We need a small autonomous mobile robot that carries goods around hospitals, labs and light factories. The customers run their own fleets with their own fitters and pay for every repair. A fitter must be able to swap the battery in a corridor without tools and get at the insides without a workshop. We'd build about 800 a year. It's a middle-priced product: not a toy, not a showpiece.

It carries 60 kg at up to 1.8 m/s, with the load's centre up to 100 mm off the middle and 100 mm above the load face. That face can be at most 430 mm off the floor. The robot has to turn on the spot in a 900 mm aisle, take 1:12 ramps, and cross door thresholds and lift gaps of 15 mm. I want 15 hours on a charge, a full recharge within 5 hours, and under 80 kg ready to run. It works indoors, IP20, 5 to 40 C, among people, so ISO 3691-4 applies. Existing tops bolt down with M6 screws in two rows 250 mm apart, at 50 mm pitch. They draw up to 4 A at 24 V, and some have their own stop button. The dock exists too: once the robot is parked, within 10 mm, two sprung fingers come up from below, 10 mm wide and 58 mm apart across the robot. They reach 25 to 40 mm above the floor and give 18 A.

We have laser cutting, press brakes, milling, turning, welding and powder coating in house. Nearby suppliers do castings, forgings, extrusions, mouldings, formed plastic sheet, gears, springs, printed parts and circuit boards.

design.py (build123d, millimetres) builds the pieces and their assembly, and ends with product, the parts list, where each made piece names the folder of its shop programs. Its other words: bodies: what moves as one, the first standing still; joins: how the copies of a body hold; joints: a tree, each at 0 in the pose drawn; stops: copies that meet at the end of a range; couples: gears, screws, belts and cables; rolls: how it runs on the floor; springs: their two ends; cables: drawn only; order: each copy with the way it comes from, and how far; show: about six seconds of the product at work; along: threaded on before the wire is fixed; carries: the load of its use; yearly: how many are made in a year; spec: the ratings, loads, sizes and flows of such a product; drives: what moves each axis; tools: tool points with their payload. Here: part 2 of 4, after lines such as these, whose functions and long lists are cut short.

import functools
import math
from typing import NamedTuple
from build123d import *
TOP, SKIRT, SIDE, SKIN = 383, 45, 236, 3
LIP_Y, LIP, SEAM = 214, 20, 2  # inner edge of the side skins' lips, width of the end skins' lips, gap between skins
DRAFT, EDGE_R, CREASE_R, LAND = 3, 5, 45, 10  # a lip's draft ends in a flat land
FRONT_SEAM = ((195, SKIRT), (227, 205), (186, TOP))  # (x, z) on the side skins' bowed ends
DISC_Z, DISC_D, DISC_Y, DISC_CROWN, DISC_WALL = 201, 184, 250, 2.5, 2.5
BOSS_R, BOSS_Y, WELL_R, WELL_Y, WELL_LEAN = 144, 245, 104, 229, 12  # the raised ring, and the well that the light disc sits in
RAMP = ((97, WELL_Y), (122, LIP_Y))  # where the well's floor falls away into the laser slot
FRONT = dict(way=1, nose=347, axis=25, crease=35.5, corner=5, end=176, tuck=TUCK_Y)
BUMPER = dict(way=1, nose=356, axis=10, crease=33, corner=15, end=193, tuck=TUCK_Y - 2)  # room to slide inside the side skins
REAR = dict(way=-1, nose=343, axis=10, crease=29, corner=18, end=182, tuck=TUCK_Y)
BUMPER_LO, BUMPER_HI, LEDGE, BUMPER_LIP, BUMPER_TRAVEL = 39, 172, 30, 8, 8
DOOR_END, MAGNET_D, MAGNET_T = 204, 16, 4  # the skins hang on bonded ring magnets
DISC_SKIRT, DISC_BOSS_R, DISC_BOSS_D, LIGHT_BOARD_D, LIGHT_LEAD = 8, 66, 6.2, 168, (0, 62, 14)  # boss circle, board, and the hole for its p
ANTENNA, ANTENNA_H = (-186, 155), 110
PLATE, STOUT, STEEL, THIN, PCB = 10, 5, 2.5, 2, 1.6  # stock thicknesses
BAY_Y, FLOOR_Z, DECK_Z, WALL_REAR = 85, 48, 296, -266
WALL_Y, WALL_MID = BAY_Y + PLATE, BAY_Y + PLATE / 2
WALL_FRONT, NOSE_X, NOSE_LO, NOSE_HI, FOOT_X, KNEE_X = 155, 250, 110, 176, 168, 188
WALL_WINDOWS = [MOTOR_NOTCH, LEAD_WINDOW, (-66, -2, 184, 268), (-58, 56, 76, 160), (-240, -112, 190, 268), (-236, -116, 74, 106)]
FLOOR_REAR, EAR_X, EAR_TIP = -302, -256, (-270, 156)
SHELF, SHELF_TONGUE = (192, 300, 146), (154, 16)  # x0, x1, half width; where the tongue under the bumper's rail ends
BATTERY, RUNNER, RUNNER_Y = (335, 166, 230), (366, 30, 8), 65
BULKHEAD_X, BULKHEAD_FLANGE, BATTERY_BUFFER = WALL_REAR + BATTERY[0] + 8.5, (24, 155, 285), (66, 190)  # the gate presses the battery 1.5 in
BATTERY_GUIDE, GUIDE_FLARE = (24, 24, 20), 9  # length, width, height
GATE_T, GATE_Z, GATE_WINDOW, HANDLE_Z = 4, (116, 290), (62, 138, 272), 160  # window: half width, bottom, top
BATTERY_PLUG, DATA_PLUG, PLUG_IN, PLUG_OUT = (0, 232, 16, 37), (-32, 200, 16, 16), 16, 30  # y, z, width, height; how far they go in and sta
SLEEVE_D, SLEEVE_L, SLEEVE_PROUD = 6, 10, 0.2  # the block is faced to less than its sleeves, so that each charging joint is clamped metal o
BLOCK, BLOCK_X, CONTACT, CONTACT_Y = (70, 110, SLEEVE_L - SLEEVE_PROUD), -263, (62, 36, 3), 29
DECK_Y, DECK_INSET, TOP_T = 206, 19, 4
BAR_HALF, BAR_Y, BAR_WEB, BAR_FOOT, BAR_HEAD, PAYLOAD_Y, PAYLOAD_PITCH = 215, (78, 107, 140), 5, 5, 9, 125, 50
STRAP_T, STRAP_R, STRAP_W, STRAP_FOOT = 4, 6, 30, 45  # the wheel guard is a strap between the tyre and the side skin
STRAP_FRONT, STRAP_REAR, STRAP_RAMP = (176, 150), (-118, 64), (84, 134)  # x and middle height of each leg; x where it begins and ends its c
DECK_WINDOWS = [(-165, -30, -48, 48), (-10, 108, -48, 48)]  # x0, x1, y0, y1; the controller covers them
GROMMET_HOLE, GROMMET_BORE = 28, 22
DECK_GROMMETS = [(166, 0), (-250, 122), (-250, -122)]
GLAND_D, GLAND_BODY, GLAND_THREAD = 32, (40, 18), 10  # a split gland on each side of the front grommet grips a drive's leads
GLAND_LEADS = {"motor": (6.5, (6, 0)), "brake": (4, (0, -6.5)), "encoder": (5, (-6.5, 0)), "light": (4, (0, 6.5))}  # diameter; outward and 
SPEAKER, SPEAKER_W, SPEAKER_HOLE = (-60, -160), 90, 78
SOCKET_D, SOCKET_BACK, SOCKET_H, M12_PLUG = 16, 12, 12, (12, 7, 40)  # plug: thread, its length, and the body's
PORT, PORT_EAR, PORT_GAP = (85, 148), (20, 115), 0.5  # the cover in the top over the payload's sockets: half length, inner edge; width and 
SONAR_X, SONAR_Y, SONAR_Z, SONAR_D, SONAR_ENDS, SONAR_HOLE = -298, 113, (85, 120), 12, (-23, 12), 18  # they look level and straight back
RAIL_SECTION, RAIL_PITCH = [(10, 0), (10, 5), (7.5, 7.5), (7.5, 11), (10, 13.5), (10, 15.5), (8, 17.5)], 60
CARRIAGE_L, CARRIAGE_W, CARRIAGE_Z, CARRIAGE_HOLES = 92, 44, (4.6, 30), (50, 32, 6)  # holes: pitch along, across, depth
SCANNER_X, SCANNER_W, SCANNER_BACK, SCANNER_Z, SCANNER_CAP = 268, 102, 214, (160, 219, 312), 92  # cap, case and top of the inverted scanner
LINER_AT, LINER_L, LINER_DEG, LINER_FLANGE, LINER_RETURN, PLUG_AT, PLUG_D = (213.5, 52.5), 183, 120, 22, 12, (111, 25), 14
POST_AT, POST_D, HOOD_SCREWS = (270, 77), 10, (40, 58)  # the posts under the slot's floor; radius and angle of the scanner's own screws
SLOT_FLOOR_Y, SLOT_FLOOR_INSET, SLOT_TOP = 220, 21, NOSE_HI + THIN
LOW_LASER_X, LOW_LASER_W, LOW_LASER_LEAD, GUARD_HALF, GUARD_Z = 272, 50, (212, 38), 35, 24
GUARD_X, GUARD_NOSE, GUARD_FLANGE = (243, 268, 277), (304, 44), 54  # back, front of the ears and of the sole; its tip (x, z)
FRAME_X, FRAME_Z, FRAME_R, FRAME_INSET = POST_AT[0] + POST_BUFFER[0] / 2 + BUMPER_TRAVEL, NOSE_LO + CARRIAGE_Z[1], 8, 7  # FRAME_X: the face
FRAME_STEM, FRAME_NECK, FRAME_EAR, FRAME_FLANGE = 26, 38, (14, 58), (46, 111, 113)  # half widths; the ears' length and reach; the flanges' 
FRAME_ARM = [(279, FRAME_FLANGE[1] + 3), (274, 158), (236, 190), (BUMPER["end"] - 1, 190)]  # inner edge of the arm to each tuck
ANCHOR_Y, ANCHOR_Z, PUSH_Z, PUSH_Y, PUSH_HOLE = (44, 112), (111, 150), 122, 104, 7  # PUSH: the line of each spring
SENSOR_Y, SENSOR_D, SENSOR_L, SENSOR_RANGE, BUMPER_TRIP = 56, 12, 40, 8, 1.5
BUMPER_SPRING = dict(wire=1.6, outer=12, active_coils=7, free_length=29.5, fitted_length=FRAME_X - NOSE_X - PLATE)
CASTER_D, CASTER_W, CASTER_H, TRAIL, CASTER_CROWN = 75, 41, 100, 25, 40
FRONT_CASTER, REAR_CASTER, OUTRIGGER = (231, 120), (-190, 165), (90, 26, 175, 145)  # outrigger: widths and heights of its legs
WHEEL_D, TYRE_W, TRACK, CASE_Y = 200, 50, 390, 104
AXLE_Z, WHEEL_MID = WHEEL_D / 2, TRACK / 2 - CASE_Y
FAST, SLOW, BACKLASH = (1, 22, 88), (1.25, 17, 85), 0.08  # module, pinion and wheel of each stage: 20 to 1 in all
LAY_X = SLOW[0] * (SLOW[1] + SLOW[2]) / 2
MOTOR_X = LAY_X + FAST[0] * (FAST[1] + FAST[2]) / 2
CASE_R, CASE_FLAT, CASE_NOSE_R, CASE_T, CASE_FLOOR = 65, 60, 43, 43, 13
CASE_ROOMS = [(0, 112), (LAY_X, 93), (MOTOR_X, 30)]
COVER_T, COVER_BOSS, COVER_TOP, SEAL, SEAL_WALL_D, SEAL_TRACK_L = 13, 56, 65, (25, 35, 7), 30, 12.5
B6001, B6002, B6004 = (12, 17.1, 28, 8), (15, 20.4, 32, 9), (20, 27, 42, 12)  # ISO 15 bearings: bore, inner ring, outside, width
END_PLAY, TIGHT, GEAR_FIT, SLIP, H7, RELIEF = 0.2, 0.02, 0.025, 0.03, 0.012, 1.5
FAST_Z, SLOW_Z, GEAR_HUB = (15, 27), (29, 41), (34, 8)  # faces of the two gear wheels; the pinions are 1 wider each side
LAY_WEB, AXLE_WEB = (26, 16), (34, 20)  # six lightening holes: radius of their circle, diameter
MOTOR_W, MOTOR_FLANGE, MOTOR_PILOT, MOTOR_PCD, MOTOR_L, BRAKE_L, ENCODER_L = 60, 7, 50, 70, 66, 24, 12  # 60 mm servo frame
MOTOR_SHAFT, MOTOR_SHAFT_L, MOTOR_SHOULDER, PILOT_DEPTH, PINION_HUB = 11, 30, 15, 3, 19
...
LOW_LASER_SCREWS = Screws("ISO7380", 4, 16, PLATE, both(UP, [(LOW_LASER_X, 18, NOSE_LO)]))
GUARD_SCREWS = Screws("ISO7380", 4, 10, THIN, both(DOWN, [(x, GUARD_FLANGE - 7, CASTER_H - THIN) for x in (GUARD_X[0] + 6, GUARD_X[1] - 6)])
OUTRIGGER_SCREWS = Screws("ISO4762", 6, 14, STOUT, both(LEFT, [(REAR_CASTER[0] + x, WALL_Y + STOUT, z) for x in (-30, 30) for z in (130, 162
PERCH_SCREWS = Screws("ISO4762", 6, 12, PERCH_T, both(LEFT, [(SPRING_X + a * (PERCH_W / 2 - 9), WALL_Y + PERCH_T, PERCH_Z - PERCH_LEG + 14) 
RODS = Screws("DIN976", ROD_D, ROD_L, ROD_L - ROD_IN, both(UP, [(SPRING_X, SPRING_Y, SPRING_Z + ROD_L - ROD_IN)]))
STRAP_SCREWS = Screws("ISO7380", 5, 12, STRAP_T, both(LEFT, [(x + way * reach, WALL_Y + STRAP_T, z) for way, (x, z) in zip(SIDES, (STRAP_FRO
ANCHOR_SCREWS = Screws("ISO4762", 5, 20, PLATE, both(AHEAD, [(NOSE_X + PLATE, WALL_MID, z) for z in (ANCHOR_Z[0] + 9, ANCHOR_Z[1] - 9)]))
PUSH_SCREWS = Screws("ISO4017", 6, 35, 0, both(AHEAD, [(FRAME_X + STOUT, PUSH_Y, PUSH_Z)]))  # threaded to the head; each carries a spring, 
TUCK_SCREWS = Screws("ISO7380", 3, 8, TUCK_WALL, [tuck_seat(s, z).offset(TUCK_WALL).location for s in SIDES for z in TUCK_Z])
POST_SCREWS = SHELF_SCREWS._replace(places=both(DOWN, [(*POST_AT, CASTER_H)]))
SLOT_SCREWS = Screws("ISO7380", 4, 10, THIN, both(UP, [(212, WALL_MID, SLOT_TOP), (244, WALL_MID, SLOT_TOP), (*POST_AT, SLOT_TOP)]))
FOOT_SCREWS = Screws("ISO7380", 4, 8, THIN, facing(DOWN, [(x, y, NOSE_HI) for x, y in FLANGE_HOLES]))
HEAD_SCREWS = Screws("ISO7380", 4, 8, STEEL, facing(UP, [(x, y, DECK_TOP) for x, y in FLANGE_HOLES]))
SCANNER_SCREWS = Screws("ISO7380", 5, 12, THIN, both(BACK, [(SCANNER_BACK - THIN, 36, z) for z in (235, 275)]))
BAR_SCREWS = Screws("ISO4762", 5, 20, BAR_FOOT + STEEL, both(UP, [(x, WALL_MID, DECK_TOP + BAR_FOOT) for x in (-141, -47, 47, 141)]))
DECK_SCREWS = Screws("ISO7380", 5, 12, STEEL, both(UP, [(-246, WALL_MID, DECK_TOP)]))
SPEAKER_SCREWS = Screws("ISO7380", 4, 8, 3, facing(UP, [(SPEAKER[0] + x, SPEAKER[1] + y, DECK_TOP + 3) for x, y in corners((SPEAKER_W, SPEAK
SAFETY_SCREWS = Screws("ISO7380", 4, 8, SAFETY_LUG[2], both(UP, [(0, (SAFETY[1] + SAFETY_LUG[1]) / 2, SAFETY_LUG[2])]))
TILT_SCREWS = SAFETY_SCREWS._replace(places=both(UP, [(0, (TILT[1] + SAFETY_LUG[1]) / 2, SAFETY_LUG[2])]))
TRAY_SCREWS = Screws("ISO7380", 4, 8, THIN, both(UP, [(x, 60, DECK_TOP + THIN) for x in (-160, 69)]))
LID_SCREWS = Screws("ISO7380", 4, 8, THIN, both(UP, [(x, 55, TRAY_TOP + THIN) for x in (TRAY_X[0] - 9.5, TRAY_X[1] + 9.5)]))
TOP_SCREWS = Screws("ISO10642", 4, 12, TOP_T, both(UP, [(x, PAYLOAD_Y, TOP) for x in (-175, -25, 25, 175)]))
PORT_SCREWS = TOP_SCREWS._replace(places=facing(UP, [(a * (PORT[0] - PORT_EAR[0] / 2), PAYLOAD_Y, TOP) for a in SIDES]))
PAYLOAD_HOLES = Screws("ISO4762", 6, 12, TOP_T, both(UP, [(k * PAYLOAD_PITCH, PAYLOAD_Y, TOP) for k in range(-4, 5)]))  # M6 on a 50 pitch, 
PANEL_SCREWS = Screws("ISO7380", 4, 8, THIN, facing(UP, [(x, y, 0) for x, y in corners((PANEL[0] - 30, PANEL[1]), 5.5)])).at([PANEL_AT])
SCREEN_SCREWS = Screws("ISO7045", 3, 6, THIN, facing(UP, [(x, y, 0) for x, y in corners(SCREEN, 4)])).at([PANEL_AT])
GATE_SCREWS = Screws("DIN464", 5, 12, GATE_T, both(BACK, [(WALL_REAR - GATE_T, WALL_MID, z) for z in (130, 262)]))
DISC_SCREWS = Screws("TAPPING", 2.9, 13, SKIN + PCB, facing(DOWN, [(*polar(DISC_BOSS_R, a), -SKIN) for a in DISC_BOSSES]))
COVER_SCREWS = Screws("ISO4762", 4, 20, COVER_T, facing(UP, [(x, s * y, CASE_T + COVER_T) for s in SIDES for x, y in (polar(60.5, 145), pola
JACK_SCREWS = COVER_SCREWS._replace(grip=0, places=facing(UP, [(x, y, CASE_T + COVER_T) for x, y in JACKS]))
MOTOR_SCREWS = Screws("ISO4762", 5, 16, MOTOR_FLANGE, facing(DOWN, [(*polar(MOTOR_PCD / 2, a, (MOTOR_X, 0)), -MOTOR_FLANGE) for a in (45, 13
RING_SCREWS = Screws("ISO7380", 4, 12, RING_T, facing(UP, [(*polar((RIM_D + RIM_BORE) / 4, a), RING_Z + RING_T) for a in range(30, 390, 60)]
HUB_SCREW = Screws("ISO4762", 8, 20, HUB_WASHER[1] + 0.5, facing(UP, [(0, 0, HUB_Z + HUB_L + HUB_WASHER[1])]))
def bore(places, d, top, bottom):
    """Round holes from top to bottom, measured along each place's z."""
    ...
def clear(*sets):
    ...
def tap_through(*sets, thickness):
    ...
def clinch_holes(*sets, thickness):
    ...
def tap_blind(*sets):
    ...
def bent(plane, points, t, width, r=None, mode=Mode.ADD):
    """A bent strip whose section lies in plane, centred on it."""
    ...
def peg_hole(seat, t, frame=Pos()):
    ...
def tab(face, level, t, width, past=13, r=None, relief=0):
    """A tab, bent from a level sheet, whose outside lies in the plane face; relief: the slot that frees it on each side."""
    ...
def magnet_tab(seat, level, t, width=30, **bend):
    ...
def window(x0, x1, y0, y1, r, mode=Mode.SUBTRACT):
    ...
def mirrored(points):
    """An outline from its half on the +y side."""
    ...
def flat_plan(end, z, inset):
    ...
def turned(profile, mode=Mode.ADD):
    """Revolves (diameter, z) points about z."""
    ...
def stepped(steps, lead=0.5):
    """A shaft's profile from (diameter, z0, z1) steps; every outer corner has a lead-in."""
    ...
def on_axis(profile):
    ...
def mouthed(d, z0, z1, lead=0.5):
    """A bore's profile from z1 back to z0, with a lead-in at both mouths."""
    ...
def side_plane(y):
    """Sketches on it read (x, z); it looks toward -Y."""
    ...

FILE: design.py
def disc_form(wall):
    r, face = DISC_D / 2 - wall, DISC_Y - WELL_Y - wall
    with BuildPart() as form:
        with BuildSketch(Plane.XZ) as section:
            with BuildLine():
                shoulder = (r - (face - DISC_CROWN - DISC_SKIRT) * tan(DRAFT), face - DISC_CROWN)
                Polyline((0, face), (0, DISC_SKIRT), (r, DISC_SKIRT), shoulder)
                TangentArc((0, face), shoulder, tangent=(1, 0))
            make_face()
            fillet(section.vertices().sort_by_distance((*shoulder, 0))[0], 4 - wall)
        revolve(axis=Axis.Z)
    return form.part


def make_light_board():
    with BuildPart() as board:
        Cylinder(LIGHT_BOARD_D / 2, PCB, align=ON_END)
        clear(DISC_SCREWS)
    return board.part


# ---------------------------------------------------------------- Chassis
def left_of(screws):
    return screws.first(len(screws.places) // 2)


WALL_EDGE_SCREWS = [SLOT_SCREWS.first(2), *map(left_of, (FLOOR_SCREWS, SHELF_SCREWS, ANCHOR_SCREWS, BAR_SCREWS, DECK_SCREWS, GATE_SCREWS))]
WALL_FACE_SCREWS = [left_of(s) for s in (OUTRIGGER_SCREWS, PERCH_SCREWS, STRAP_SCREWS)]
WALL_RAIL_SCREWS = WHEEL_RAIL_SCREWS.at([WHEEL_RAILS[0], Pos(0, 2 * WALL_MID) * WHEEL_RAILS[1]])  # countersunk from both faces


def make_wall():
    """One plate serves as the left and the right wall of the battery bay."""
    with BuildPart() as wall:
        with BuildSketch(side_plane(WALL_Y)) as outline:
            Polygon((WALL_REAR, FLOOR_Z), (FOOT_X, FLOOR_Z), (FOOT_X, AXLE_Z - 26), (KNEE_X, AXLE_Z - 12), (KNEE_X, NOSE_LO), (NOSE_X, NOSE_LO),
                    (NOSE_X, NOSE_HI), (WALL_FRONT, NOSE_HI), (WALL_FRONT, DECK_Z), (WALL_REAR, DECK_Z), align=None)
            for corner, radius in (((KNEE_X, NOSE_LO, 0), 3), ((WALL_FRONT, NOSE_HI, 0), 5)):
                fillet(outline.vertices().sort_by_distance(corner)[0], radius)
            for box in WALL_WINDOWS:
                window(*box, 8)
        extrude(amount=PLATE)
        tap_blind(*WALL_EDGE_SCREWS)
        tap_through(*WALL_FACE_SCREWS, thickness=PLATE)
        clear(left_of(BULKHEAD_SCREWS), WALL_RAIL_SCREWS)
    return wall.part


FLOOR_NUTS, DECK_NUTS = [RUNNER_SCREWS.at(RUNNERS), BLOCK_SCREWS.at([BLOCK_AT]), GUIDE_SCREWS], [SPEAKER_SCREWS, TRAY_SCREWS, SAFETY_SCREWS.at([SAFETY_AT]), TILT_SCREWS.at([TILT_AT])]


def make_floor():
    """Its two ears carry the sonar and the foot of the battery door."""
    with BuildPart() as floor:
        with BuildSketch(Plane.XY.offset(FLOOR_Z - STEEL)):
            Polygon(*mirrored([(FOOT_X - 2, WALL_Y), (EAR_X + 16, WALL_Y), (EAR_X, WALL_Y + 16), (EAR_X, EAR_TIP[1]), EAR_TIP,
                               (SONAR_X + 12, SONAR_Y + 14), (SONAR_X + 8, SONAR_Y - 16), (FLOOR_REAR, BAY_Y + 5)]), align=None)
            for s in SIDES:
                window(BLOCK_X - 29, BLOCK_X + 42, s * CONTACT_Y - 17, s * CONTACT_Y + 17, 5)
        extrude(amount=STEEL)
        for seat, sonar in zip(DOOR_SEATS[2:], SONARS[1::2]):
            magnet_tab(seat, FLOOR_Z - STEEL / 2, STEEL, 20)
            tab(Plane(sonar), FLOOR_Z - STEEL / 2, STEEL, 2 * SONAR_D)
        bore(SONARS, SONAR_D + 0.5, 1, -STEEL - 1)
        clear(FLOOR_SCREWS)
        clinch_holes(*FLOOR_NUTS, thickness=STEEL)
    return floor.part


def make_runner():
    with BuildPart() as runner:
        length, width, thick = RUNNER
        with BuildSketch(Plane.XZ):
            Polygon((-length / 2, 0), (length / 2, 0), (length / 2, thick), (thick - length / 2, thick), align=None)  # the bevel leads the battery in
        extrude(amount=width / 2, both=True)
        clear(RUNNER_SCREWS)
    return runner.part


def make_battery_guide():
    """Butts against a wall's end, and leads the battery into its bay."""
    length, width, high = BATTERY_GUIDE
    with BuildPart() as guide:
        with BuildSketch():
            Polygon((0, 0), (0, width), (-length, width), (-length, GUIDE_FLARE), (-4, 0), align=None)
        extrude(amount=high / 2, both=True)
        clear(left_of(GUIDE_SCREWS).within(BATTERY_GUIDES[0]))
    return guide.part


def make_contact_block():
    with BuildPart() as block:
        with BuildSketch():
            RectangleRounded(*BLOCK[:2], 6)
        extrude(amount=BLOCK[2])
        clear(BLOCK_SCREWS)
        bore(CONTACT_SCREWS.at(CONTACTS).within(BLOCK_AT).places, SLEEVE_D + 0.1, 0, -CONTACT_SCREWS.grip)
    return block.part


def make_charge_contact():
    with BuildPart() as contact:
        with BuildSketch():
            RectangleRounded(*CONTACT[:2], 6)
        extrude(amount=CONTACT[2])
        clear(CONTACT_SCREWS)
    return contact.part


def make_bulkhead():
    """Stops the battery and braces the walls."""
    reach, z0, z1 = BULKHEAD_FLANGE
    x, y, gap = BULKHEAD_X + STEEL / 2, BAY_Y - STEEL / 2, 3 * STEEL
    with BuildPart() as bulkhead:
        with BuildSketch(Plane.YZ.offset(BULKHEAD_X)):
            window(gap - BAY_Y, BAY_Y - gap, FLOOR_Z + 12, DECK_Z - 4, 4, Mode.ADD)
            window(-45, 45, 78, 142, 10)
        extrude(amount=STEEL)
        bent(Plane.XY.offset((z0 + z1) / 2), mirrored([(BULKHEAD_X + reach, y), (x, y)]), STEEL, z1 - z0)
        clinch_holes(BULKHEAD_SCREWS, thickness=STEEL)
        bore(BATTERY_BUFFERS, CLEARANCE[5], 0, -STEEL)
    return bulkhead.part


def make_battery_gate():
    with BuildPart() as gate:
        with BuildSketch(Plane.YZ.offset(WALL_REAR - GATE_T)):
            window(-WALL_Y - 2, WALL_Y + 2, *GATE_Z, 6, Mode.ADD)
            window(-GATE_WINDOW[0], *GATE_WINDOW, 10)
        extrude(amount=GATE_T)
        clear(GATE_SCREWS)
    return gate.part


SHELF_HOLES = [SHELF_SCREWS, LOW_LASER_SCREWS, POST_SCREWS, BUMPER_RAIL_SCREWS.at([BUMPER_RAIL])]


def make_shelf():
    """Carries the front casters, the low laser and the bumper's rail."""
    with BuildPart() as shelf:
        with BuildSketch(Plane.XY.offset(CASTER_H)) as outline:
            x0, x1, half = SHELF
            Polygon(*mirrored([SHELF_TONGUE, (x0, 40), (x0, half), (FRONT_CASTER[0] + 30, half), (x1, 50)]), align=None)
            fillet(outline.vertices(), 10)
        extrude(amount=PLATE)
        bore(CASTERS[:2], 12.5, NOSE_LO, CASTER_H)
        bore([Pos(*LOW_LASER_LEAD)], 14, NOSE_LO, CASTER_H)
        clear(*SHELF_HOLES)
        tap_through(GUARD_SCREWS, thickness=PLATE)
    return shelf.part


def make_outrigger():
    """Carries a rear caster; its outer leg takes a magnet of the side skin."""
    wide, narrow, inner_top, outer_top = OUTRIGGER
    y0, y1, z = WALL_Y + STOUT / 2, SIDE - SKIN - MAGNET_T - STOUT / 2, CASTER_H + STOUT / 2
    with BuildPart() as outrigger:
        bent(Plane.YZ, [(y0, inner_top), (y0, z), (y1, z), (y1, outer_top)], STOUT, wide, 8)
        with BuildSketch() as outline:
            half = [(wide / 2, BAY_Y), (wide / 2, REAR_CASTER[1]), (narrow / 2, y1 - 18), (narrow / 2, SIDE)]
            Polygon(*half, *[(-x, y) for x, y in half[::-1]], align=None)
        extrude(amount=inner_top, mode=Mode.INTERSECT)
        bore([Pos(0, REAR_CASTER[1], CASTER_H)], 12.5, STOUT, 0)
        peg_hole(OUTRIGGER_SEATS[0], STOUT, OUTRIGGERS[0])
        clear(left_of(OUTRIGGER_SCREWS).within(OUTRIGGERS[0]))
    return outrigger.part


@functools.cache
def make_left_wheel_guard():
    """Spans the wheel from the wall, and keeps the side skin off the tyre."""
    (front, high), (rear, low), half = STRAP_FRONT, STRAP_REAR, STRAP_W / 2
    y0, y1 = WALL_Y + STRAP_T / 2, SIDE - SKIN - MAGNET_T - STRAP_T / 2
    with BuildPart() as guard:
        bent(Plane.XY.offset((high + low) / 2), [(front + STRAP_FOOT, y0), (front, y0), (front, y1), (rear, y1), (rear, y0), (rear - STRAP_FOOT, y0)], STRAP_T, high - low + 2 * STRAP_W, STRAP_R)
        with BuildSketch(side_plane(SIDE)) as outline:
            edges = [[(rear - 2 * STRAP_FOOT, low + up * half), (STRAP_RAMP[0] - up * half, low + up * half), (STRAP_RAMP[1] - up * half, high + up * half), (front + 2 * STRAP_FOOT, high + up * half)] for up in (-1, 1)]
            Polygon(*edges[0], *edges[1][::-1], align=None)
            fillet(outline.vertices().filter_by_position(Axis.X, rear, front), half)
        extrude(amount=SIDE - BAY_Y, mode=Mode.INTERSECT)
        for seat in STRAP_SEATS[0]:
            peg_hole(seat, STRAP_T)
        clear(left_of(STRAP_SCREWS))
    return guard.part


def make_right_wheel_guard():
    with BuildPart() as guard:
        add(make_left_wheel_guard().mirror(Plane.XZ))
    return guard.part


def make_deck():
    """Floor of the payload bay; the tabs round it take the skins' magnets."""
    with BuildPart() as deck:
        with BuildSketch(Plane.XY.offset(DECK_Z)):
            add(flat_plan(FRONT, DECK_Z, DECK_INSET))
            add(flat_plan(REAR, DECK_Z, DECK_INSET))
            Rectangle(800, 2 * DECK_Y, mode=Mode.INTERSECT)
            window(SCANNER_BACK, 400, -SCANNER_W / 2 - 6, SCANNER_W / 2 + 6, 4)
            for box in DECK_WINDOWS:
                window(*box, 10)
            with Locations(*DECK_GROMMETS):
                Circle(GROMMET_HOLE / 2, mode=Mode.SUBTRACT)
            with Locations((SPRING_X, SPRING_Y), (SPRING_X, -SPRING_Y)):
                Circle(ROD_WASHER[0] / 2 + 3, mode=Mode.SUBTRACT)
            with Locations(SPEAKER):
                Circle(SPEAKER_HOLE / 2, mode=Mode.SUBTRACT)
        extrude(amount=STEEL)
        for seat in DECK_SEATS:
            magnet_tab(seat, DECK_Z + STEEL / 2, STEEL)
        for seat in HATCH_SEATS:
            magnet_tab(seat, DECK_Z + STEEL / 2, STEEL, 18)
        for place in SERVICE_SOCKETS:
            tab(Plane(place), DECK_Z + STEEL / 2, STEEL, SOCKET_D + 12, 14, relief=3)
        bore(SERVICE_SOCKETS + USER_SOCKETS + LIGHT_SOCKETS + [EDGE_SOCKET], SOCKET_D + 0.3, 1, -STEEL - 1)
        bore(GLANDS, GLAND_D + 0.3, STEEL, 0)
        for seat in SHARED_SEATS:  # these share the hatches' tabs
            peg_hole(seat, STEEL)
        bore(BAR_SCREWS.places, CLEARANCE[BAR_SCREWS.size], 0, -BAR_SCREWS.grip)
        clear(DECK_SCREWS, HEAD_SCREWS)
        clinch_holes(*DECK_NUTS, thickness=STEEL)
    return deck.part


def bar_section():
    (y0, y1, y2), high = BAR_Y, TOP - TOP_T - DECK_TOP
    with BuildSketch() as section:
        Polygon((y0, 0), (y1 + BAR_WEB, 0), (y1 + BAR_WEB, high - BAR_HEAD), (y2, high - BAR_HEAD), (y2, high), (y1, high), (y1, BAR_FOOT), (y0, BAR_FOOT), align=None)
        fillet(section.vertices(), 2)
    return section.sketch


BAR_TAPS = [screws.within(BARS[0]) for screws in (left_of(TOP_SCREWS), left_of(PAYLOAD_HOLES), PORT_SCREWS)]


def make_load_bar():
    """An extruded Z that leads the payload straight into a wall."""
    with BuildPart() as bar:
        extrude(Plane.YZ * bar_section(), amount=BAR_HALF, both=True)
        clear(left_of(BAR_SCREWS).within(BARS[0]))
        tap_through(*BAR_TAPS, thickness=BAR_HEAD)
    return bar.part


ANTENNAS = both(UP, [(*ANTENNA, TOP)])


def port_outline(grow):
    (half, inner), (ear, tip), edge = PORT, PORT_EAR, LIP_Y - SEAM + grow
    with BuildSketch() as outline:
        side = [(half + grow, edge), (half + grow, tip - grow), (half - ear - grow, tip - grow), (half - ear - grow, inner - grow)]
        Polygon(*side, *[(-x, y) for x, y in side[::-1]], align=None)
        fillet(outline.vertices().filter_by_position(Axis.Y, 0, inner), 5)
    return outline.sketch


def make_port_cover():
    """Lies flush in the top, on the left load bar; it comes off where a payload has leads."""
    with BuildPart() as cover:
        extrude(Plane.XY.offset(TOP - TOP_T) * port_outline(0), amount=TOP_T, dir=UP)
        clear(PORT_SCREWS)
    return cover.part


def make_top_plate():
    with BuildPart() as plate:
        with BuildSketch(Plane.XY.offset(TOP - TOP_T)):
            add(flat_plan(FRONT, TOP, LIP + SEAM))
            add(flat_plan(REAR, TOP, LIP + SEAM))
            Rectangle(2 * FRONT_SEAM[2][0] - 20, 2 * (LIP_Y - SEAM))
            Rectangle(800, 2 * (LIP_Y - SEAM), mode=Mode.INTERSECT)
            with Locations((PANEL_X, 0)):
                RectangleRounded(*PANEL_OPENING, 5, mode=Mode.SUBTRACT)
            add(port_outline(PORT_GAP), mode=Mode.SUBTRACT)
        extrude(amount=TOP_T)
        bore(ANTENNAS, 8.5, 0, -TOP_T)
        clear(TOP_SCREWS, PAYLOAD_HOLES)
        tap_through(PANEL_SCREWS, thickness=TOP_T)
    return plate.part


def make_panel_plate():
    with BuildPart() as plate:
        with BuildSketch():
            RectangleRounded(*PANEL, 8)
            RectangleRounded(*SCREEN_WINDOW, 2, mode=Mode.SUBTRACT)
            with Locations((0, STOP_BUTTON_Y)):
                Circle(22.3 / 2, mode=Mode.SUBTRACT)  # IEC 60947-5-1 panel holes, 22 and 16
            with Locations(*BUTTONS):
                Circle(16.2 / 2, mode=Mode.SUBTRACT)
        extrude(amount=-THIN)
        clear(PANEL_SCREWS.within(PANEL_AT), SCREEN_SCREWS.within(PANEL_AT))
    return plate.part


# ---------------------------------------------------------------- Laser slot
def make_slot_floor():
    with BuildPart() as floor:
        with BuildSketch(Plane.XY.offset(NOSE_HI)):
            add(flat_plan(BUMPER, BUMPER_HI, SLOT_FLOOR_INSET))
            window(0, FRONT_SEAM[1][0] + 6, -SLOT_FLOOR_Y, SLOT_FLOOR_Y, 6, Mode.ADD)
            back = [tuple((LINERS[0] * Pos(u, LINER_FLANGE, 0)).position)[:2] for u in (LINER_L, 10)]
            Polygon(*mirrored([(400, SLOT_FLOOR_Y), (RAMP[1][0] + 2, SLOT_FLOOR_Y), (RAMP[1][0] + 2, LIP_Y - 1), *back]), align=None, mode=Mode.INTERSECT)
            with Locations((SCANNER_X, 0)):
                Circle(SCANNER_CAP / 2 + 1, mode=Mode.SUBTRACT)
        extrude(amount=THIN)
        clear(SLOT_SCREWS, FOOT_SCREWS)
    return floor.part


def upright(length, margin):
    """A channel between the slot floor and the deck: along x, its face on y = 0 and its flanges toward +y."""
    half = (DECK_Z - SLOT_TOP - THIN) / 2
    with BuildPart() as channel:
        with Locations((length / 2, THIN / 2, 0)):
            Box(length, THIN, 2 * half - 3 * THIN - 1)
        bent(Plane.YZ.offset((length + margin[0] - margin[1]) / 2), mirrored([(LINER_FLANGE, half), (THIN / 2, half)]), THIN, length - sum(margin))
    return channel.part


LINER_SCREWS = [screws.first(2).within(LINERS[0]) for screws in (FOOT_SCREWS, HEAD_SCREWS)]
BRACKET_AT = Pos(SCANNER_BACK, -SCANNER_W / 2, (SLOT_TOP + DECK_Z) / 2) * Rot(0, 0, 90)
BRACKET_SCREWS = [screws._replace(places=screws.places[4:]).within(BRACKET_AT) for screws in (FOOT_SCREWS, HEAD_SCREWS)]
PLUG_HOLES = facing(RIGHT, [(PLUG_AT[0], 0, s * PLUG_AT[1]) for s in SIDES])
LINER_PLUGS = [liner * Pos(PLUG_AT[0], 0, -s * PLUG_AT[1]) * Rot(90, 0, 0) for s, liner in zip(SIDES, LINERS)]


def make_slot_liner():
    with BuildPart() as liner:
        add(upright(LINER_L - 3 * THIN, (12, 4)))
        bent(Plane.XY, [(LINER_L - 20, THIN / 2), (LINER_L - THIN / 2, THIN / 2), (LINER_L - THIN / 2, LINER_RETURN)], THIN, DECK_Z - SLOT_TOP - 4 * THIN - 1)
        bore(PLUG_HOLES, PLUG_D + 0.5, 0, -THIN)
        clinch_holes(*LINER_SCREWS, thickness=THIN)
    return liner.part


def make_scanner_bracket():
    with BuildPart() as bracket:
        add(upright(SCANNER_W, (8, 8)))
        clear(SCANNER_SCREWS.within(BRACKET_AT))
        clinch_holes(*BRACKET_SCREWS, thickness=THIN)
    return bracket.part


def make_laser_guard():
    (back, ears, sole), (tip_x, tip_z) = GUARD_X, GUARD_NOSE
    y, low, high = GUARD_HALF - THIN / 2, GUARD_Z + THIN / 2, CASTER_H - THIN / 2
    with BuildPart() as guard:
        bent(Plane.YZ.offset(ears), [(GUARD_FLANGE, high), (y, high), (y, low), (-y, low), (-y, high), (-GUARD_FLANGE, high)], THIN, 100)
        with BuildSketch(Plane.XZ) as cheek:
            Polygon((back, GUARD_Z), (sole, GUARD_Z), (sole, GUARD_Z + 2.5 * THIN), (tip_x, tip_z), (tip_x - 2, tip_z + 4), (ears, tip_z + 6), (ears, CASTER_H), (back, CASTER_H), align=None)
            fillet(cheek.vertices().sort_by_distance((ears, tip_z + 6, 0))[0], 10)
        extrude(amount=GUARD_FLANGE, both=True, mode=Mode.INTERSECT)
        bent(Plane.XZ, [(back + 10, low), (sole + 2, low), (tip_x, tip_z - 1)], THIN, 2 * GUARD_HALF - 5 * THIN)
        clear(GUARD_SCREWS)
    return guard.part


# ---------------------------------------------------------------- Bumper mechanism
def make_anchor():
    """Seats a spring and a sensor of the bumper, whose ear rests against its back; turned round, it serves the other side."""
    with BuildPart() as anchor:
        with BuildSketch(Plane.YZ):
            window(*ANCHOR_Y, *ANCHOR_Z, 3, Mode.ADD)
        extrude(amount=PLATE / 2, both=True)
        bore([ANCHORS[0].inverse() * SENSORS[0]], SENSOR_D, 0, -PLATE)
        bore([ANCHORS[0].inverse() * PUSHERS[0]], PUSH_HOLE, 0, -PLATE)
        clear(left_of(ANCHOR_SCREWS).within(ANCHORS[0]))
    return anchor.part


POST_STEPS = [(POST_D, 0, NOSE_HI - NOSE_LO)]
POST_TAPS = [screws._replace(places=[POSTS[0].inverse() * screws.places[n]]) for screws, n in ((SLOT_SCREWS, 2), (POST_SCREWS, 0))]


def make_slot_post():
    """Carries the front of the slot's floor, and a buffer for the bumper."""
    with BuildPart() as post:
        turned(on_axis(stepped(POST_STEPS)))
        tap_blind(*POST_TAPS)
    return post.part

def make_bumper_frame():
    """Rides on the rail's block, backs the skin down to a foot's height, and is screwed to both its tucks."""
    (y0, y1, foot), (ear, reach), level = FRAME_FLANGE, FRAME_EAR, FRAME_Z + STOUT / 2
    tail, root = BUMPER_CARRIAGE.position.X - CARRIAGE_HOLES[0] / 2 - 9, FRAME_X + STOUT + FRAME_R + 1
    with BuildPart() as frame:
        with BuildSketch(Plane.XY.offset(FRAME_Z)):
            add(flat_plan(BUMPER, FRAME_Z, FRAME_INSET))
            Polygon(*mirrored([(tail, FRAME_STEM), (NOSE_X - 2 * ear, FRAME_STEM), (NOSE_X - ear, reach), (NOSE_X, reach), (NOSE_X, FRAME_NECK), (FRAME_X, FRAME_NECK), (root, y0 - 3),
                               (root, y1 + 3), *FRAME_ARM, (FRAME_ARM[-1][0], SIDE), (400, SIDE)]), align=None, mode=Mode.INTERSECT)
        extrude(amount=STOUT)
        for s in SIDES:
            bent(side_plane(s * (y0 + y1) / 2), [(FRAME_X + STOUT / 2, foot), (FRAME_X + STOUT / 2, level), (root + 5, level)], STOUT, y1 - y0, FRAME_R)
        for seat in BUMPER_SEATS:
            magnet_tab(seat, level, STOUT, past=11, r=FRAME_R, relief=3)
        for seat in TUCK_SEATS:
            tab(seat, level, STOUT, 20, 9, FRAME_R, 3)
        clear(FRAME_SCREWS)
        tap_through(PUSH_SCREWS, TUCK_SCREWS, thickness=STOUT)
    return frame.part


def make_coil(outer, wire, fitted_length, **_):
    with BuildPart() as coil:
        turned([(outer - 2 * wire, 0), (outer, 0), (outer, fitted_length), (outer - 2 * wire, fitted_length)])
    return coil.part


def make_bumper_spring():
    return make_coil(**BUMPER_SPRING)


# ---------------------------------------------------------------- Drive unit
def make_wheel_spring():
    return make_coil(**WHEEL_SPRING)


SEAT_STEPS = [(SEAT_BOSS[0] - 0.2, -SEAT_BOSS[1], 0), (SEAT_D, 0, SEAT_T), (SPIGOT[0], SEAT_T, SEAT_T + SPIGOT[1])]


def make_spring_seat():
    with BuildPart() as seat:
        turned(stepped(SEAT_STEPS) + mouthed(SEAT_BORE, SEAT_STEPS[0][1], SEAT_STEPS[-1][2]))
    return seat.part


def make_spring_perch():
    """Takes the wheel's spring and both its rubber stops into the wall."""
    y, z = WALL_Y + PERCH_T / 2 - SPRING_Y, PERCH_Z + PERCH_T / 2
    with BuildPart() as perch:
        bent(Plane.YZ, [(y, PERCH_Z - PERCH_LEG), (y, z), (PERCH_Y - SPRING_Y, z)], PERCH_T, PERCH_W, PERCH_R)
        bore([Pos(0, 0, PERCH_Z)], SEAT_BOSS[0] + 0.1, PERCH_T, 0)
        clear(left_of(PERCH_SCREWS).within(STRUTS[0]))
    return perch.part


def cover_outline():
    """The gear case seen along the axle: round the gears, and drawn out to the motor."""
    slope = math.degrees(math.asin((CASE_R - CASE_NOSE_R) / (MOTOR_X - CASE_FLAT)))
    shoulder, neck = polar(CASE_R, 90 - slope, (CASE_FLAT, 0)), polar(CASE_NOSE_R, 90 - slope, (MOTOR_X, 0))
    with BuildSketch() as outline:
        with BuildLine():
            CenterArc((0, 0), CASE_R, 90, 180)
            CenterArc((MOTOR_X, 0), CASE_NOSE_R, slope - 90, 180 - 2 * slope)
            for s in SIDES:
                Line((0, s * CASE_R), (CASE_FLAT, s * CASE_R))
                CenterArc((CASE_FLAT, 0), CASE_R, s * 90, -s * slope)
                Line((shoulder[0], s * shoulder[1]), (neck[0], s * neck[1]))
        make_face()
    return outline.sketch


def tail_outline():
    with BuildSketch() as outline:
        add(cover_outline())
        window(TAIL_X, 0, -TAIL_HALF, TAIL_HALF, 6, Mode.ADD)
        fillet(outline.vertices().filter_by(lambda v: abs(abs(v.Y) - TAIL_HALF) < 0.01 and -CASE_R < v.X < 0), 9)
    return outline.sketch


COVER_Z, MOTOR_HOLE, DOWEL_IN, AXLE_BEARING_Z = CASE_T + COVER_T, 28, 7, HUB_Z - SEAL_TRACK_L - B6004[3]
# Bearing seats, in the middle of H7, so that the outer rings slide in: x, diameter, relief under the inner ring, width
CASE_SEATS = [(0, B6002[2] + H7, 26, B6002[3]), (LAY_X, B6001[2] + H7, 22, B6001[3])]
COVER_SEATS = [(0, B6004[2] + H7, SEAL_WALL_D, AXLE_BEARING_Z + B6004[3] - CASE_T + END_PLAY), (LAY_X, B6001[2] + H7, 22, B6001[3] + END_PLAY)]
ROD_TAPS = RODS._replace(places=[drive.inverse() * place for drive, place in zip(DRIVES, RODS.places)])
TAIL_HOLES = [(WHEEL_RAIL_X + a * CARRIAGE_HOLES[1] / 2, k * CARRIAGE_HOLES[0]) for a in SIDES for k in (-1, 0, 1)]


def lead_in(x, d, z, way):
    with Locations(Pos(x, 0, z) * Rot(90 - 90 * way, 0, 0) * Pos(0, 0, -0.5)):
        Cone(d / 2, d / 2 + 0.5, 0.5, align=ON_END, mode=Mode.SUBTRACT)


def make_gear_case():
    """Turned over, it serves the other side."""
    with BuildPart() as case:
        extrude(cover_outline(), amount=CASE_T)
        extrude(Plane.XY.offset(TAIL_Z) * tail_outline(), amount=TAIL_T)
        bore([Pos(x, y, TAIL_Z) for x, y in TAIL_HOLES], CLEARANCE[TAIL_SCREWS.size], TAIL_T, 0)
        for x, d in CASE_ROOMS:
            bore([Pos(x, 0)], d, CASE_T, CASE_FLOOR)
        for x, d, relief, width in CASE_SEATS:
            bore([Pos(x, 0)], d, CASE_FLOOR, CASE_FLOOR - width)
            bore([Pos(x, 0)], relief, CASE_FLOOR, CASE_FLOOR - width - RELIEF)
            lead_in(x, d, CASE_FLOOR, 1)
        bore([Pos(MOTOR_X, 0)], MOTOR_HOLE, CASE_FLOOR, 0)
        bore([Pos(MOTOR_X, 0)], MOTOR_PILOT, PILOT_DEPTH, 0)
        lead_in(MOTOR_X, MOTOR_PILOT, 0, -1)
        dowels = [Pos(x, y, CASE_T) for x, y in DOWELS]
        bore(dowels, DOWEL_D - TIGHT, 0, -DOWEL_IN)
        bore(dowels, DOWEL_D - 0.2, 0, -DOWEL_IN - 2)
        tap_blind(COVER_SCREWS, MOTOR_SCREWS, ROD_TAPS)
    return case.part


def make_gear_cover():
    """Goes on with flange sealant, which with the locked motor screws keeps the grease in."""
    with BuildPart() as cover:
        extrude(Plane.XY.offset(CASE_T) * cover_outline(), amount=COVER_T)
        with Locations((0, 0, COVER_Z)):
            Cylinder(COVER_BOSS / 2, COVER_TOP - COVER_Z, align=ON_END)
        for x, d, relief, depth in COVER_SEATS:
            bore([Pos(x, 0, CASE_T)], d, depth, 0)
            bore([Pos(x, 0, CASE_T)], relief, depth + RELIEF if x else COVER_TOP - CASE_T, 0)
            lead_in(x, d, CASE_T, -1)
        bore([Pos(0, 0, COVER_TOP)], SEAL[1], 0, -SEAL[2])
        lead_in(0, SEAL[1], COVER_TOP, 1)
        bore([Pos(x, y, CASE_T) for x, y in DOWELS], DOWEL_D + SLIP, COVER_T, 0)
        clear(COVER_SCREWS)
        tap_through(JACK_SCREWS, thickness=COVER_T)
    return cover.part


def teeth(module, count):
    """Involute spur teeth, 20 degrees, one of them on +x."""
    pitch_r = module * count / 2
    base_r, tip_r, root_r = pitch_r * math.cos(math.radians(20)), pitch_r + module, pitch_r - 1.25 * module
    roll = lambda r: math.sqrt(max((r / base_r) ** 2 - 1, 0))
    half = lambda r: math.degrees((math.pi * module / 2 - BACKLASH) / (2 * pitch_r) + tan(20) - math.radians(20) - roll(r) + math.atan(roll(r)))
    start_r, step, edges = max(base_r, root_r), 360 / count, []
    for k in range(count):
        at = lambda r, side: polar(r, k * step + side * half(r))
        for side in SIDES:
            edges.append(Edge.make_three_point_arc(at(start_r, side), at((start_r + tip_r) / 2, side), at(tip_r, side)))
            if root_r < start_r:
                edges.append(Edge.make_line(at(root_r, side), at(start_r, side)))
        edges.append(Edge.make_three_point_arc(at(tip_r, -1), at(tip_r, 0), at(tip_r, 1)))
        edges.append(Edge.make_three_point_arc(at(root_r, 1), polar(root_r, (k + 0.5) * step), polar(root_r, (k + 1) * step - half(root_r))))
    return Face(Wire(edges))


def tip_d(module, count):
    return module * (count + 2)


def cut_teeth(module, count, z0, z1):
    """Hobs the blank between z0 and z1."""
    gaps = Face(Wire.make_circle(tip_d(module, count) / 2 + 2), [teeth(module, count).outer_wire()])
    extrude(Pos(0, 0, z0) * gaps, amount=z1 - z0, dir=UP, mode=Mode.SUBTRACT)


def hub_keyway(d, z0, z1):
    width, _, _, depth = KEYS[d]
    with Locations((0, 0, z0)):
        Box(d / 2 + depth, width, z1 - z0, align=(Align.MIN, Align.CENTER, Align.MIN), mode=Mode.SUBTRACT)


KEY_Z = {MOTOR_SHAFT: FAST_Z[0] + 2, LAY_SEAT: sum(FAST_Z) / 2 - 0.5, GEAR_SEAT: (sum(SLOW_Z) - GEAR_HUB[1]) / 2, HUB_SEAT: HUB_Z + HUB_L / 2}


def key_block(d, mode):
    width, length, depth, _ = KEYS[d]
    with BuildSketch(Plane.YZ.offset(d / 2 - depth)) as section:
        with Locations((0, KEY_Z[d])):
            SlotOverall(length, width, rotation=90)
    extrude(section.sketch, amount=width, mode=mode)


def make_key(d):
    with BuildPart() as key:
        key_block(d, Mode.ADD)
    return key.part


# Gear blanks as (diameter, z0, z1) steps
PINION_STEPS = [(PINION_HUB, PILOT_DEPTH, FAST_Z[0] - 1), (tip_d(*FAST[:2]), FAST_Z[0] - 1, FAST_Z[1] + 1)]
LAY_GEAR_STEPS = [(tip_d(*FAST[::2]), *FAST_Z)]
AXLE_GEAR_STEPS = [(GEAR_HUB[0], SLOW_Z[0] - GEAR_HUB[1], SLOW_Z[0]), (tip_d(*SLOW[::2]), *SLOW_Z)]


def web_holes(web, z):
    return [Pos(*polar(web[0], a), z) for a in range(30, 390, 60)]


def keyed_gear(steps, seat, bore_d, module, count, web=None):
    z0, z1 = steps[0][1], steps[-1][2]
    with BuildPart() as gear:
        turned(stepped(steps, 0.3) + mouthed(bore_d, z0, z1))
        hub_keyway(seat, z0, z1)
        if web:
            bore(web_holes(web, z1), web[1], 0, steps[-1][1] - z1)
        add(Pos(0, 0, z0) * Solid.extrude(teeth(module, count), (0, 0, z1 - z0)), mode=Mode.INTERSECT)
    return gear.part


def make_motor_pinion():
    return keyed_gear(PINION_STEPS, MOTOR_SHAFT, MOTOR_SHAFT + SLIP, *FAST[:2])


def make_lay_gear():
    return keyed_gear(LAY_GEAR_STEPS, LAY_SEAT, LAY_SEAT, *FAST[::2], LAY_WEB)


def make_axle_gear():
    return keyed_gear(AXLE_GEAR_STEPS, GEAR_SEAT, GEAR_SEAT, *SLOW[::2], AXLE_WEB)


K6 = 0.01  # bearing journals lie within k6
LAYSHAFT_STEPS = [(B6001[0] + K6, CASE_FLOOR - B6001[3], CASE_FLOOR), (LAY_SEAT + GEAR_FIT, CASE_FLOOR, FAST_Z[1]), (17.5, FAST_Z[1], SLOW_Z[0] - 1),
                  (tip_d(*SLOW[:2]), SLOW_Z[0] - 1, SLOW_Z[1] + 1), (16, SLOW_Z[1] + 1, CASE_T), (B6001[0] + K6, CASE_T, CASE_T + B6001[3])]
AXLE_STEPS = [(B6002[0] + K6, CASE_FLOOR - B6002[3], CASE_FLOOR), (GEAR_SEAT + GEAR_FIT, CASE_FLOOR, SLOW_Z[1]), (25, SLOW_Z[1], AXLE_BEARING_Z),
              (B6004[0] + K6, AXLE_BEARING_Z, HUB_Z - SEAL_TRACK_L - 0.5), (HUB_SEAT - SLIP, HUB_Z - SEAL_TRACK_L - 0.5, HUB_Z + HUB_L - 0.5)]


def make_layshaft():
    with BuildPart() as shaft:
        turned(on_axis(stepped(LAYSHAFT_STEPS, 0.3)))
        cut_teeth(*SLOW[:2], *LAYSHAFT_STEPS[3][1:])
        key_block(LAY_SEAT, Mode.SUBTRACT)
    return shaft.part


def make_axle():
    with BuildPart() as shaft:
        turned(on_axis(stepped(AXLE_STEPS)))
        for seat in (GEAR_SEAT, HUB_SEAT):
            key_block(seat, Mode.SUBTRACT)
        tap_blind(HUB_SCREW)
    return shaft.part


RIM_STEPS = [(RIM_FLANGE, HUB_Z, RING_Z - RIM_W), (RIM_D, RING_Z - RIM_W, RING_Z)]


def make_wheel_rim():
    """The hub's screw clamps it, the seal's track and the bearing's inner ring against the axle's collar."""
    with BuildPart() as rim:
        turned(stepped(RIM_STEPS) + [(RIM_BORE, RING_Z), (RIM_BORE, HUB_Z + HUB_L)] + mouthed(HUB_SEAT, HUB_Z, HUB_Z + HUB_L))
        hub_keyway(HUB_SEAT, HUB_Z, HUB_Z + HUB_L)
        tap_blind(RING_SCREWS)
    return rim.part


def make_rim_ring():
    with BuildPart() as ring:
        turned([(RIM_BORE - 4, RING_Z), (RIM_FLANGE, RING_Z), (RIM_FLANGE, RING_Z + RING_T), (RIM_BORE - 4, RING_Z + RING_T)])
        clear(RING_SCREWS)
    return ring.part


# ---------------------------------------------------------------- Controller
def make_controller_tray():
    (x0, x1), low, high = TRAY_X, DECK_TOP + THIN / 2, TRAY_TOP - THIN / 2
    back, front = x0 + THIN / 2, x1 - THIN / 2
    with BuildPart() as tray:
        bent(Plane.XZ, [(x0 - TRAY_LIP, high), (back, high), (back, low), (front, low), (front, high), (x1 + TRAY_LIP, high)], THIN, 2 * TRAY_Y)
        bore(TRAY_GROMMETS, GROMMET_HOLE, THIN, -THIN)
        bore([Pos(x, y, DECK_TOP) for x, y in BOARD_POSTS], STANDOFF_HOLE, THIN, 0)
        clinch_holes(LID_SCREWS, thickness=THIN)
        clear(TRAY_SCREWS)
    return tray.part


def make_controller_lid():
    (x0, x1), y, high = TRAY_X, TRAY_Y + 1 + THIN / 2, TRAY_TOP + THIN / 2
    with BuildPart() as lid:
        bent(Plane.YZ.offset((x0 + x1) / 2), [(y, DECK_TOP + 3), (y, high), (-y, high), (-y, DECK_TOP + 3)], THIN, x1 - x0 + 2 * TRAY_LIP)
        with BuildSketch(Plane.XY.offset(TRAY_TOP)):
            with Locations(*[(VENTS[0] + k * VENTS[1], s * 30) for k in range(VENTS[2]) for s in SIDES]):
                SlotOverall(44, 5, rotation=90)
        extrude(amount=THIN, mode=Mode.SUBTRACT)
        clear(LID_SCREWS)
    return lid.part


def bare_board(size):
    with BuildPart() as board:
        Box(*size, PCB, align=ON_END)
        bore([Pos(x, y) for x, y in corners(size, BOARD_MARGIN)], 3.2, PCB, 0)
    return board.part


def make_amplifier_board():
    return bare_board(AMPLIFIER)


def make_power_board():
    return bare_board(POWER_BOARD)


# ---------------------------------------------------------------- Bought parts
def hexagon(across, z0, z1, mode=Mode.ADD):
    with BuildSketch(Plane.XY.offset(z0)) as section:
        RegularPolygon(across / 2, 6, major_radius=False)
    extrude(section.sketch, amount=z1 - z0, mode=mode)


def make_round(*steps, bore_d=0, lead=0.3):
    with BuildPart() as part:
        profile = stepped(steps, lead)
        turned(profile + mouthed(bore_d, steps[0][1], steps[-1][2], min(lead, 0.3)) if bore_d else on_axis(profile))
    return part.part


@functools.cache
def make_screw(standard, d, length):
    shank = [(0, -length), (0.76 * d, -length), (d, 0.12 * d - length)]
    cap = {4: 7, 5: 8.5, 6: 10, 8: 13}.get(d)
    head, key = {
        "ISO4762": lambda: ([(d, 0), (cap, 0), (cap, 0.9 * d), (cap - 0.2 * d, d), (0, d)], {4: 3, 5: 4, 6: 5, 8: 6}[d]),
        "ISO7380": lambda: ([(d, 0), (1.9 * d, 0), (1.9 * d, 0.08 * d), (1.7 * d, 0.23 * d), (1.3 * d, 0.42 * d), (0.76 * d, 0.55 * d), (0, 0.55 * d)], {3: 2, 4: 2.5, 5: 3}[d]),
        "ISO10642": lambda: ([(d, -0.62 * d), (2.24 * d, 0), (0, 0)], {4: 2.5, 5: 3, 6: 4}[d]),
        "ISO4017": lambda: ([(d, 0), (0, 0)], 0),
        "DIN976": lambda: ([(d, -0.12 * d), (0.76 * d, 0), (0, 0)], 0),
        "DIN464": lambda: ([(d, 0), (2 * d, 0), (2 * d, 1.5 * d), (4 * d, 1.5 * d), (4 * d, 2.3 * d), (0, 2.3 * d)], 0),
    }.get(standard, lambda: ([(d, 0), (5.5, 0), (5.5, 1.2), (3.4, 2.4), (0, 2.4)], 1.5))()
    with BuildPart() as screw:
        turned(shank + head)
        if standard == "ISO4017":
            hexagon(cap, 0, 2 * d / 3)
        if key:
            hexagon(key, head[-1][1] - 0.4 * d, head[-1][1], Mode.SUBTRACT)
    return screw.part


def make_nut(d, across, high, collar=0):
    with BuildPart() as nut:
        hexagon(across, 0, high)
        if collar:
            turned(on_axis([(0.94 * across, high), (0.94 * across, high + collar / 2), (0.8 * across, high + collar)]))
        bore([Pos()], d, high + collar, 0)
    return nut.part


def make_bearing_ring(bearing, outer):
    bore_d, inner_d, outside, width = bearing
    return make_round((outside, 0, width), bore_d=inner_d + 0.2) if outer else make_round((inner_d, 0, width), bore_d=bore_d)


def rail_section(play=0):
    half = [(y + play, z + play * (z > RAIL_SECTION[3][1]) - play * (z == RAIL_SECTION[3][1])) for y, z in RAIL_SECTION]
    with BuildSketch(Plane.YZ) as section:
        Polygon(*half, *[(-y, z) for y, z in half[::-1]], align=None)
    return section.sketch


def make_rail(length, screws):
    with BuildPart() as rail:
        extrude(rail_section(), amount=length / 2, both=True)
        bore(screws.places, screws.size, -screws.grip, -screws.grip - screws.depth)
    return rail.part


def make_carriage():
    low, top = CARRIAGE_Z
    with BuildPart() as carriage:
        with Locations((0, 0, low)):
            Box(CARRIAGE_HOLES[0] + 15, CARRIAGE_W, top - low, align=ON_END)
            Box(CARRIAGE_L, CARRIAGE_W - 1, top - low - 1, align=ON_END)  # the end caps, which turn the balls round
        extrude(rail_section(0.05), amount=CARRIAGE_L, both=True, mode=Mode.SUBTRACT)
        bore([Pos(x, y, top) for x, y in CARRIAGE_SPOTS], TAIL_SCREWS.size, 0, -CARRIAGE_HOLES[2])
    return carriage.part


def make_shaft_seal():
    d, outside, width = SEAL
    with BuildPart() as seal:
        turned([(outside, 0), (outside, width), (d + 1, width), (d + 1, 2.5), (d, 1.5), (d + 1.5, 0.5), (d + 4, 0.5), (d + 4, width - 2), (outside - 3, width - 2), (outside - 3, 0)])
    return seal.part


def make_tyre():
    r, half, bead = WHEEL_D / 2, TYRE_W / 2, RIM_W / 2 + TYRE_SQUEEZE
    with BuildPart() as tyre:
        with BuildSketch(Plane.XZ.shift_origin((0, 0, WHEEL_MID))) as section:
            Polygon(*mirrored([(RIM_D / 2 - TYRE_STRETCH, bead), (RIM_FLANGE / 2 + 1, bead), (RIM_FLANGE / 2 + 8, half), (r, half)]), align=None)
            fillet(section.vertices().group_by(Axis.X)[-1], 17)
            with Locations((r, 4), (r, -4)):
                Rectangle(4, 2, mode=Mode.SUBTRACT)
        revolve(axis=Axis.Z)
        with PolarLocations(r - 5, 60) as blocks:
            sipes = [place * Pos(0, 0, WHEEL_MID + s * (half - 6)) * Rot(0, s * 45, 0) for place in blocks.locations for s in SIDES]
        with Locations(*sipes):
            Box(26, 2.5, 6, mode=Mode.SUBTRACT)
    return tyre.part


def lead_gland(name, foot):
    """Grips a lead where it leaves the motor's housing."""
    (z, top), d = MOTOR_LEADS[name], GLAND_LEADS[name][0] + 6
    with Locations(Pos(0, foot, z) * Rot(-90, 0, 0)):
        Cylinder(d / 2 - 0.5, top - foot, align=ON_END)
        Cone(d / 2, d / 2 - 0.3, top - foot - 4, align=ON_END)


def make_motor_stator():
    with BuildPart() as stator:
        with BuildSketch():
            RectangleRounded(MOTOR_W, MOTOR_W, 5)
        extrude(amount=-MOTOR_FLANGE)
        turned(on_axis(stepped([(MOTOR_W - 2, -MOTOR_L, -MOTOR_FLANGE), (MOTOR_PILOT - SLIP, -MOTOR_FLANGE, PILOT_DEPTH - 0.5)])))
        with Locations((0, MOTOR_W / 2 - 3, MOTOR_LEADS["motor"][0])):
            Box(16, 14, 18)
        lead_gland("motor", MOTOR_W / 2)
        bore([Pos()], MOTOR_SHOULDER + 0.1, PILOT_DEPTH, -MOTOR_L)
        bore([Pos()], 35, -10, 10 - MOTOR_L)
        clear(MOTOR_SCREWS.within(Pos(MOTOR_X, 0, 0)))
    return stator.part


MOTOR_TAIL = -MOTOR_L - BRAKE_L - ENCODER_L


def make_motor_rotor():
    with BuildPart() as rotor:
        turned(on_axis(stepped([(MOTOR_SHAFT, MOTOR_TAIL + 3, -MOTOR_L), (MOTOR_SHOULDER, -MOTOR_L, 10.2 - MOTOR_L), (34, 10.2 - MOTOR_L, -10.2),
                                (MOTOR_SHOULDER, -10.2, PILOT_DEPTH), (MOTOR_SHAFT, PILOT_DEPTH, MOTOR_SHAFT_L)], 0.3)))
        key_block(MOTOR_SHAFT, Mode.SUBTRACT)
    return rotor.part


def make_can(name, d, z0, z1, room, room_z, through):
    """The shell of a brake or encoder on the motor's tail, with its gland."""
    with BuildPart() as can:
        turned(on_axis(stepped([(d, z0, z1)])))
        lead_gland(name, d / 2 - 2)
        bore([Pos()], room, *room_z)
        bore([Pos()], MOTOR_SHAFT + 1, z1, z0 if through else z0 + 2)
    return can.part


def make_caster_stem():
    with BuildPart() as stem:
        turned(on_axis(stepped([(24, 77, 79.9), (16, 79.9, 88), (50, 88, CASTER_H - 6), (12, CASTER_H - 6, CASTER_H + 26)])))
        hexagon(22, CASTER_H - 6, CASTER_H)
    return stem.part


CASTER_AXLE = Pos(-TRAIL, 0, CASTER_D / 2) * Rot(-90, 0, 0)


def make_caster_fork():
    inner, leg = CASTER_W / 2 + 0.5, 2.5
    with BuildPart() as fork:
        turned(stepped([(56, 80, 87.95)], 2) + [(16.1, 87.95), (16.1, 80)])
        for s in SIDES:
            with BuildSketch(side_plane(s * (inner + leg / 2))) as cheek:
                Polygon((-19, 84), (-TRAIL - 12, 55), (-TRAIL - 12, 25), (-TRAIL + 6, 25), (14, 76), (14, 84), align=None)
                fillet(cheek.vertices().group_by(Axis.Y)[0], 10)
            extrude(amount=leg / 2, both=True)
        with BuildPart(mode=Mode.PRIVATE) as bolt:
            turned(on_axis(stepped([(8, -inner - 11, inner + leg)])))
            hexagon(13, inner + leg, inner + leg + 5)
            hexagon(13, -inner - leg - 6.5, -inner - leg)
        add(CASTER_AXLE * bolt.part)
    return fork.part


def make_caster_core():
    half, r = CASTER_W / 2, CASTER_D - 16
    with BuildPart() as core:
        side = [(8.1, half), (22, half), (24, half - 3), (42, half - 3), (46, half - 1), (r, half - 1)]
        turned(mirrored(side))
    return core.part


def make_caster_tread():
    """Crowned, so that it touches the floor narrowly and swivels lightly."""
    r, half = CASTER_D / 2, CASTER_W / 2 - 1
    edge = r - CASTER_CROWN + math.sqrt(CASTER_CROWN**2 - half**2)
    with BuildPart() as tread:
        with BuildSketch(Plane.XZ) as section:
            with BuildLine():
                Polyline((edge, half), (r - 8, half), (r - 8, -half), (edge, -half))
                ThreePointArc((edge, -half), (r, 0), (edge, half))
            make_face()
            fillet(section.vertices().group_by(Axis.X)[-1], 3)
        revolve(axis=Axis.Z)
    return tread.part


def make_battery():
    with BuildPart() as battery:
        with Locations((BATTERY[0] / 2, 0, 0)):
            Box(*BATTERY, align=ON_END)
        fillet(battery.edges().filter_by(Axis.X), 3)
        base = FLOOR_Z + RUNNER[2]
        bent(Plane.XY.offset(HANDLE_Z - base), mirrored([(2, 48), (-30, 48)]), 8, 20, 6)  # handle
        for y, z, width, high in (BATTERY_PLUG, DATA_PLUG):
            with Locations((0, y, z - base)):
                Box(2 * PLUG_IN, width - 2, high - 2, mode=Mode.SUBTRACT)
    return battery.part
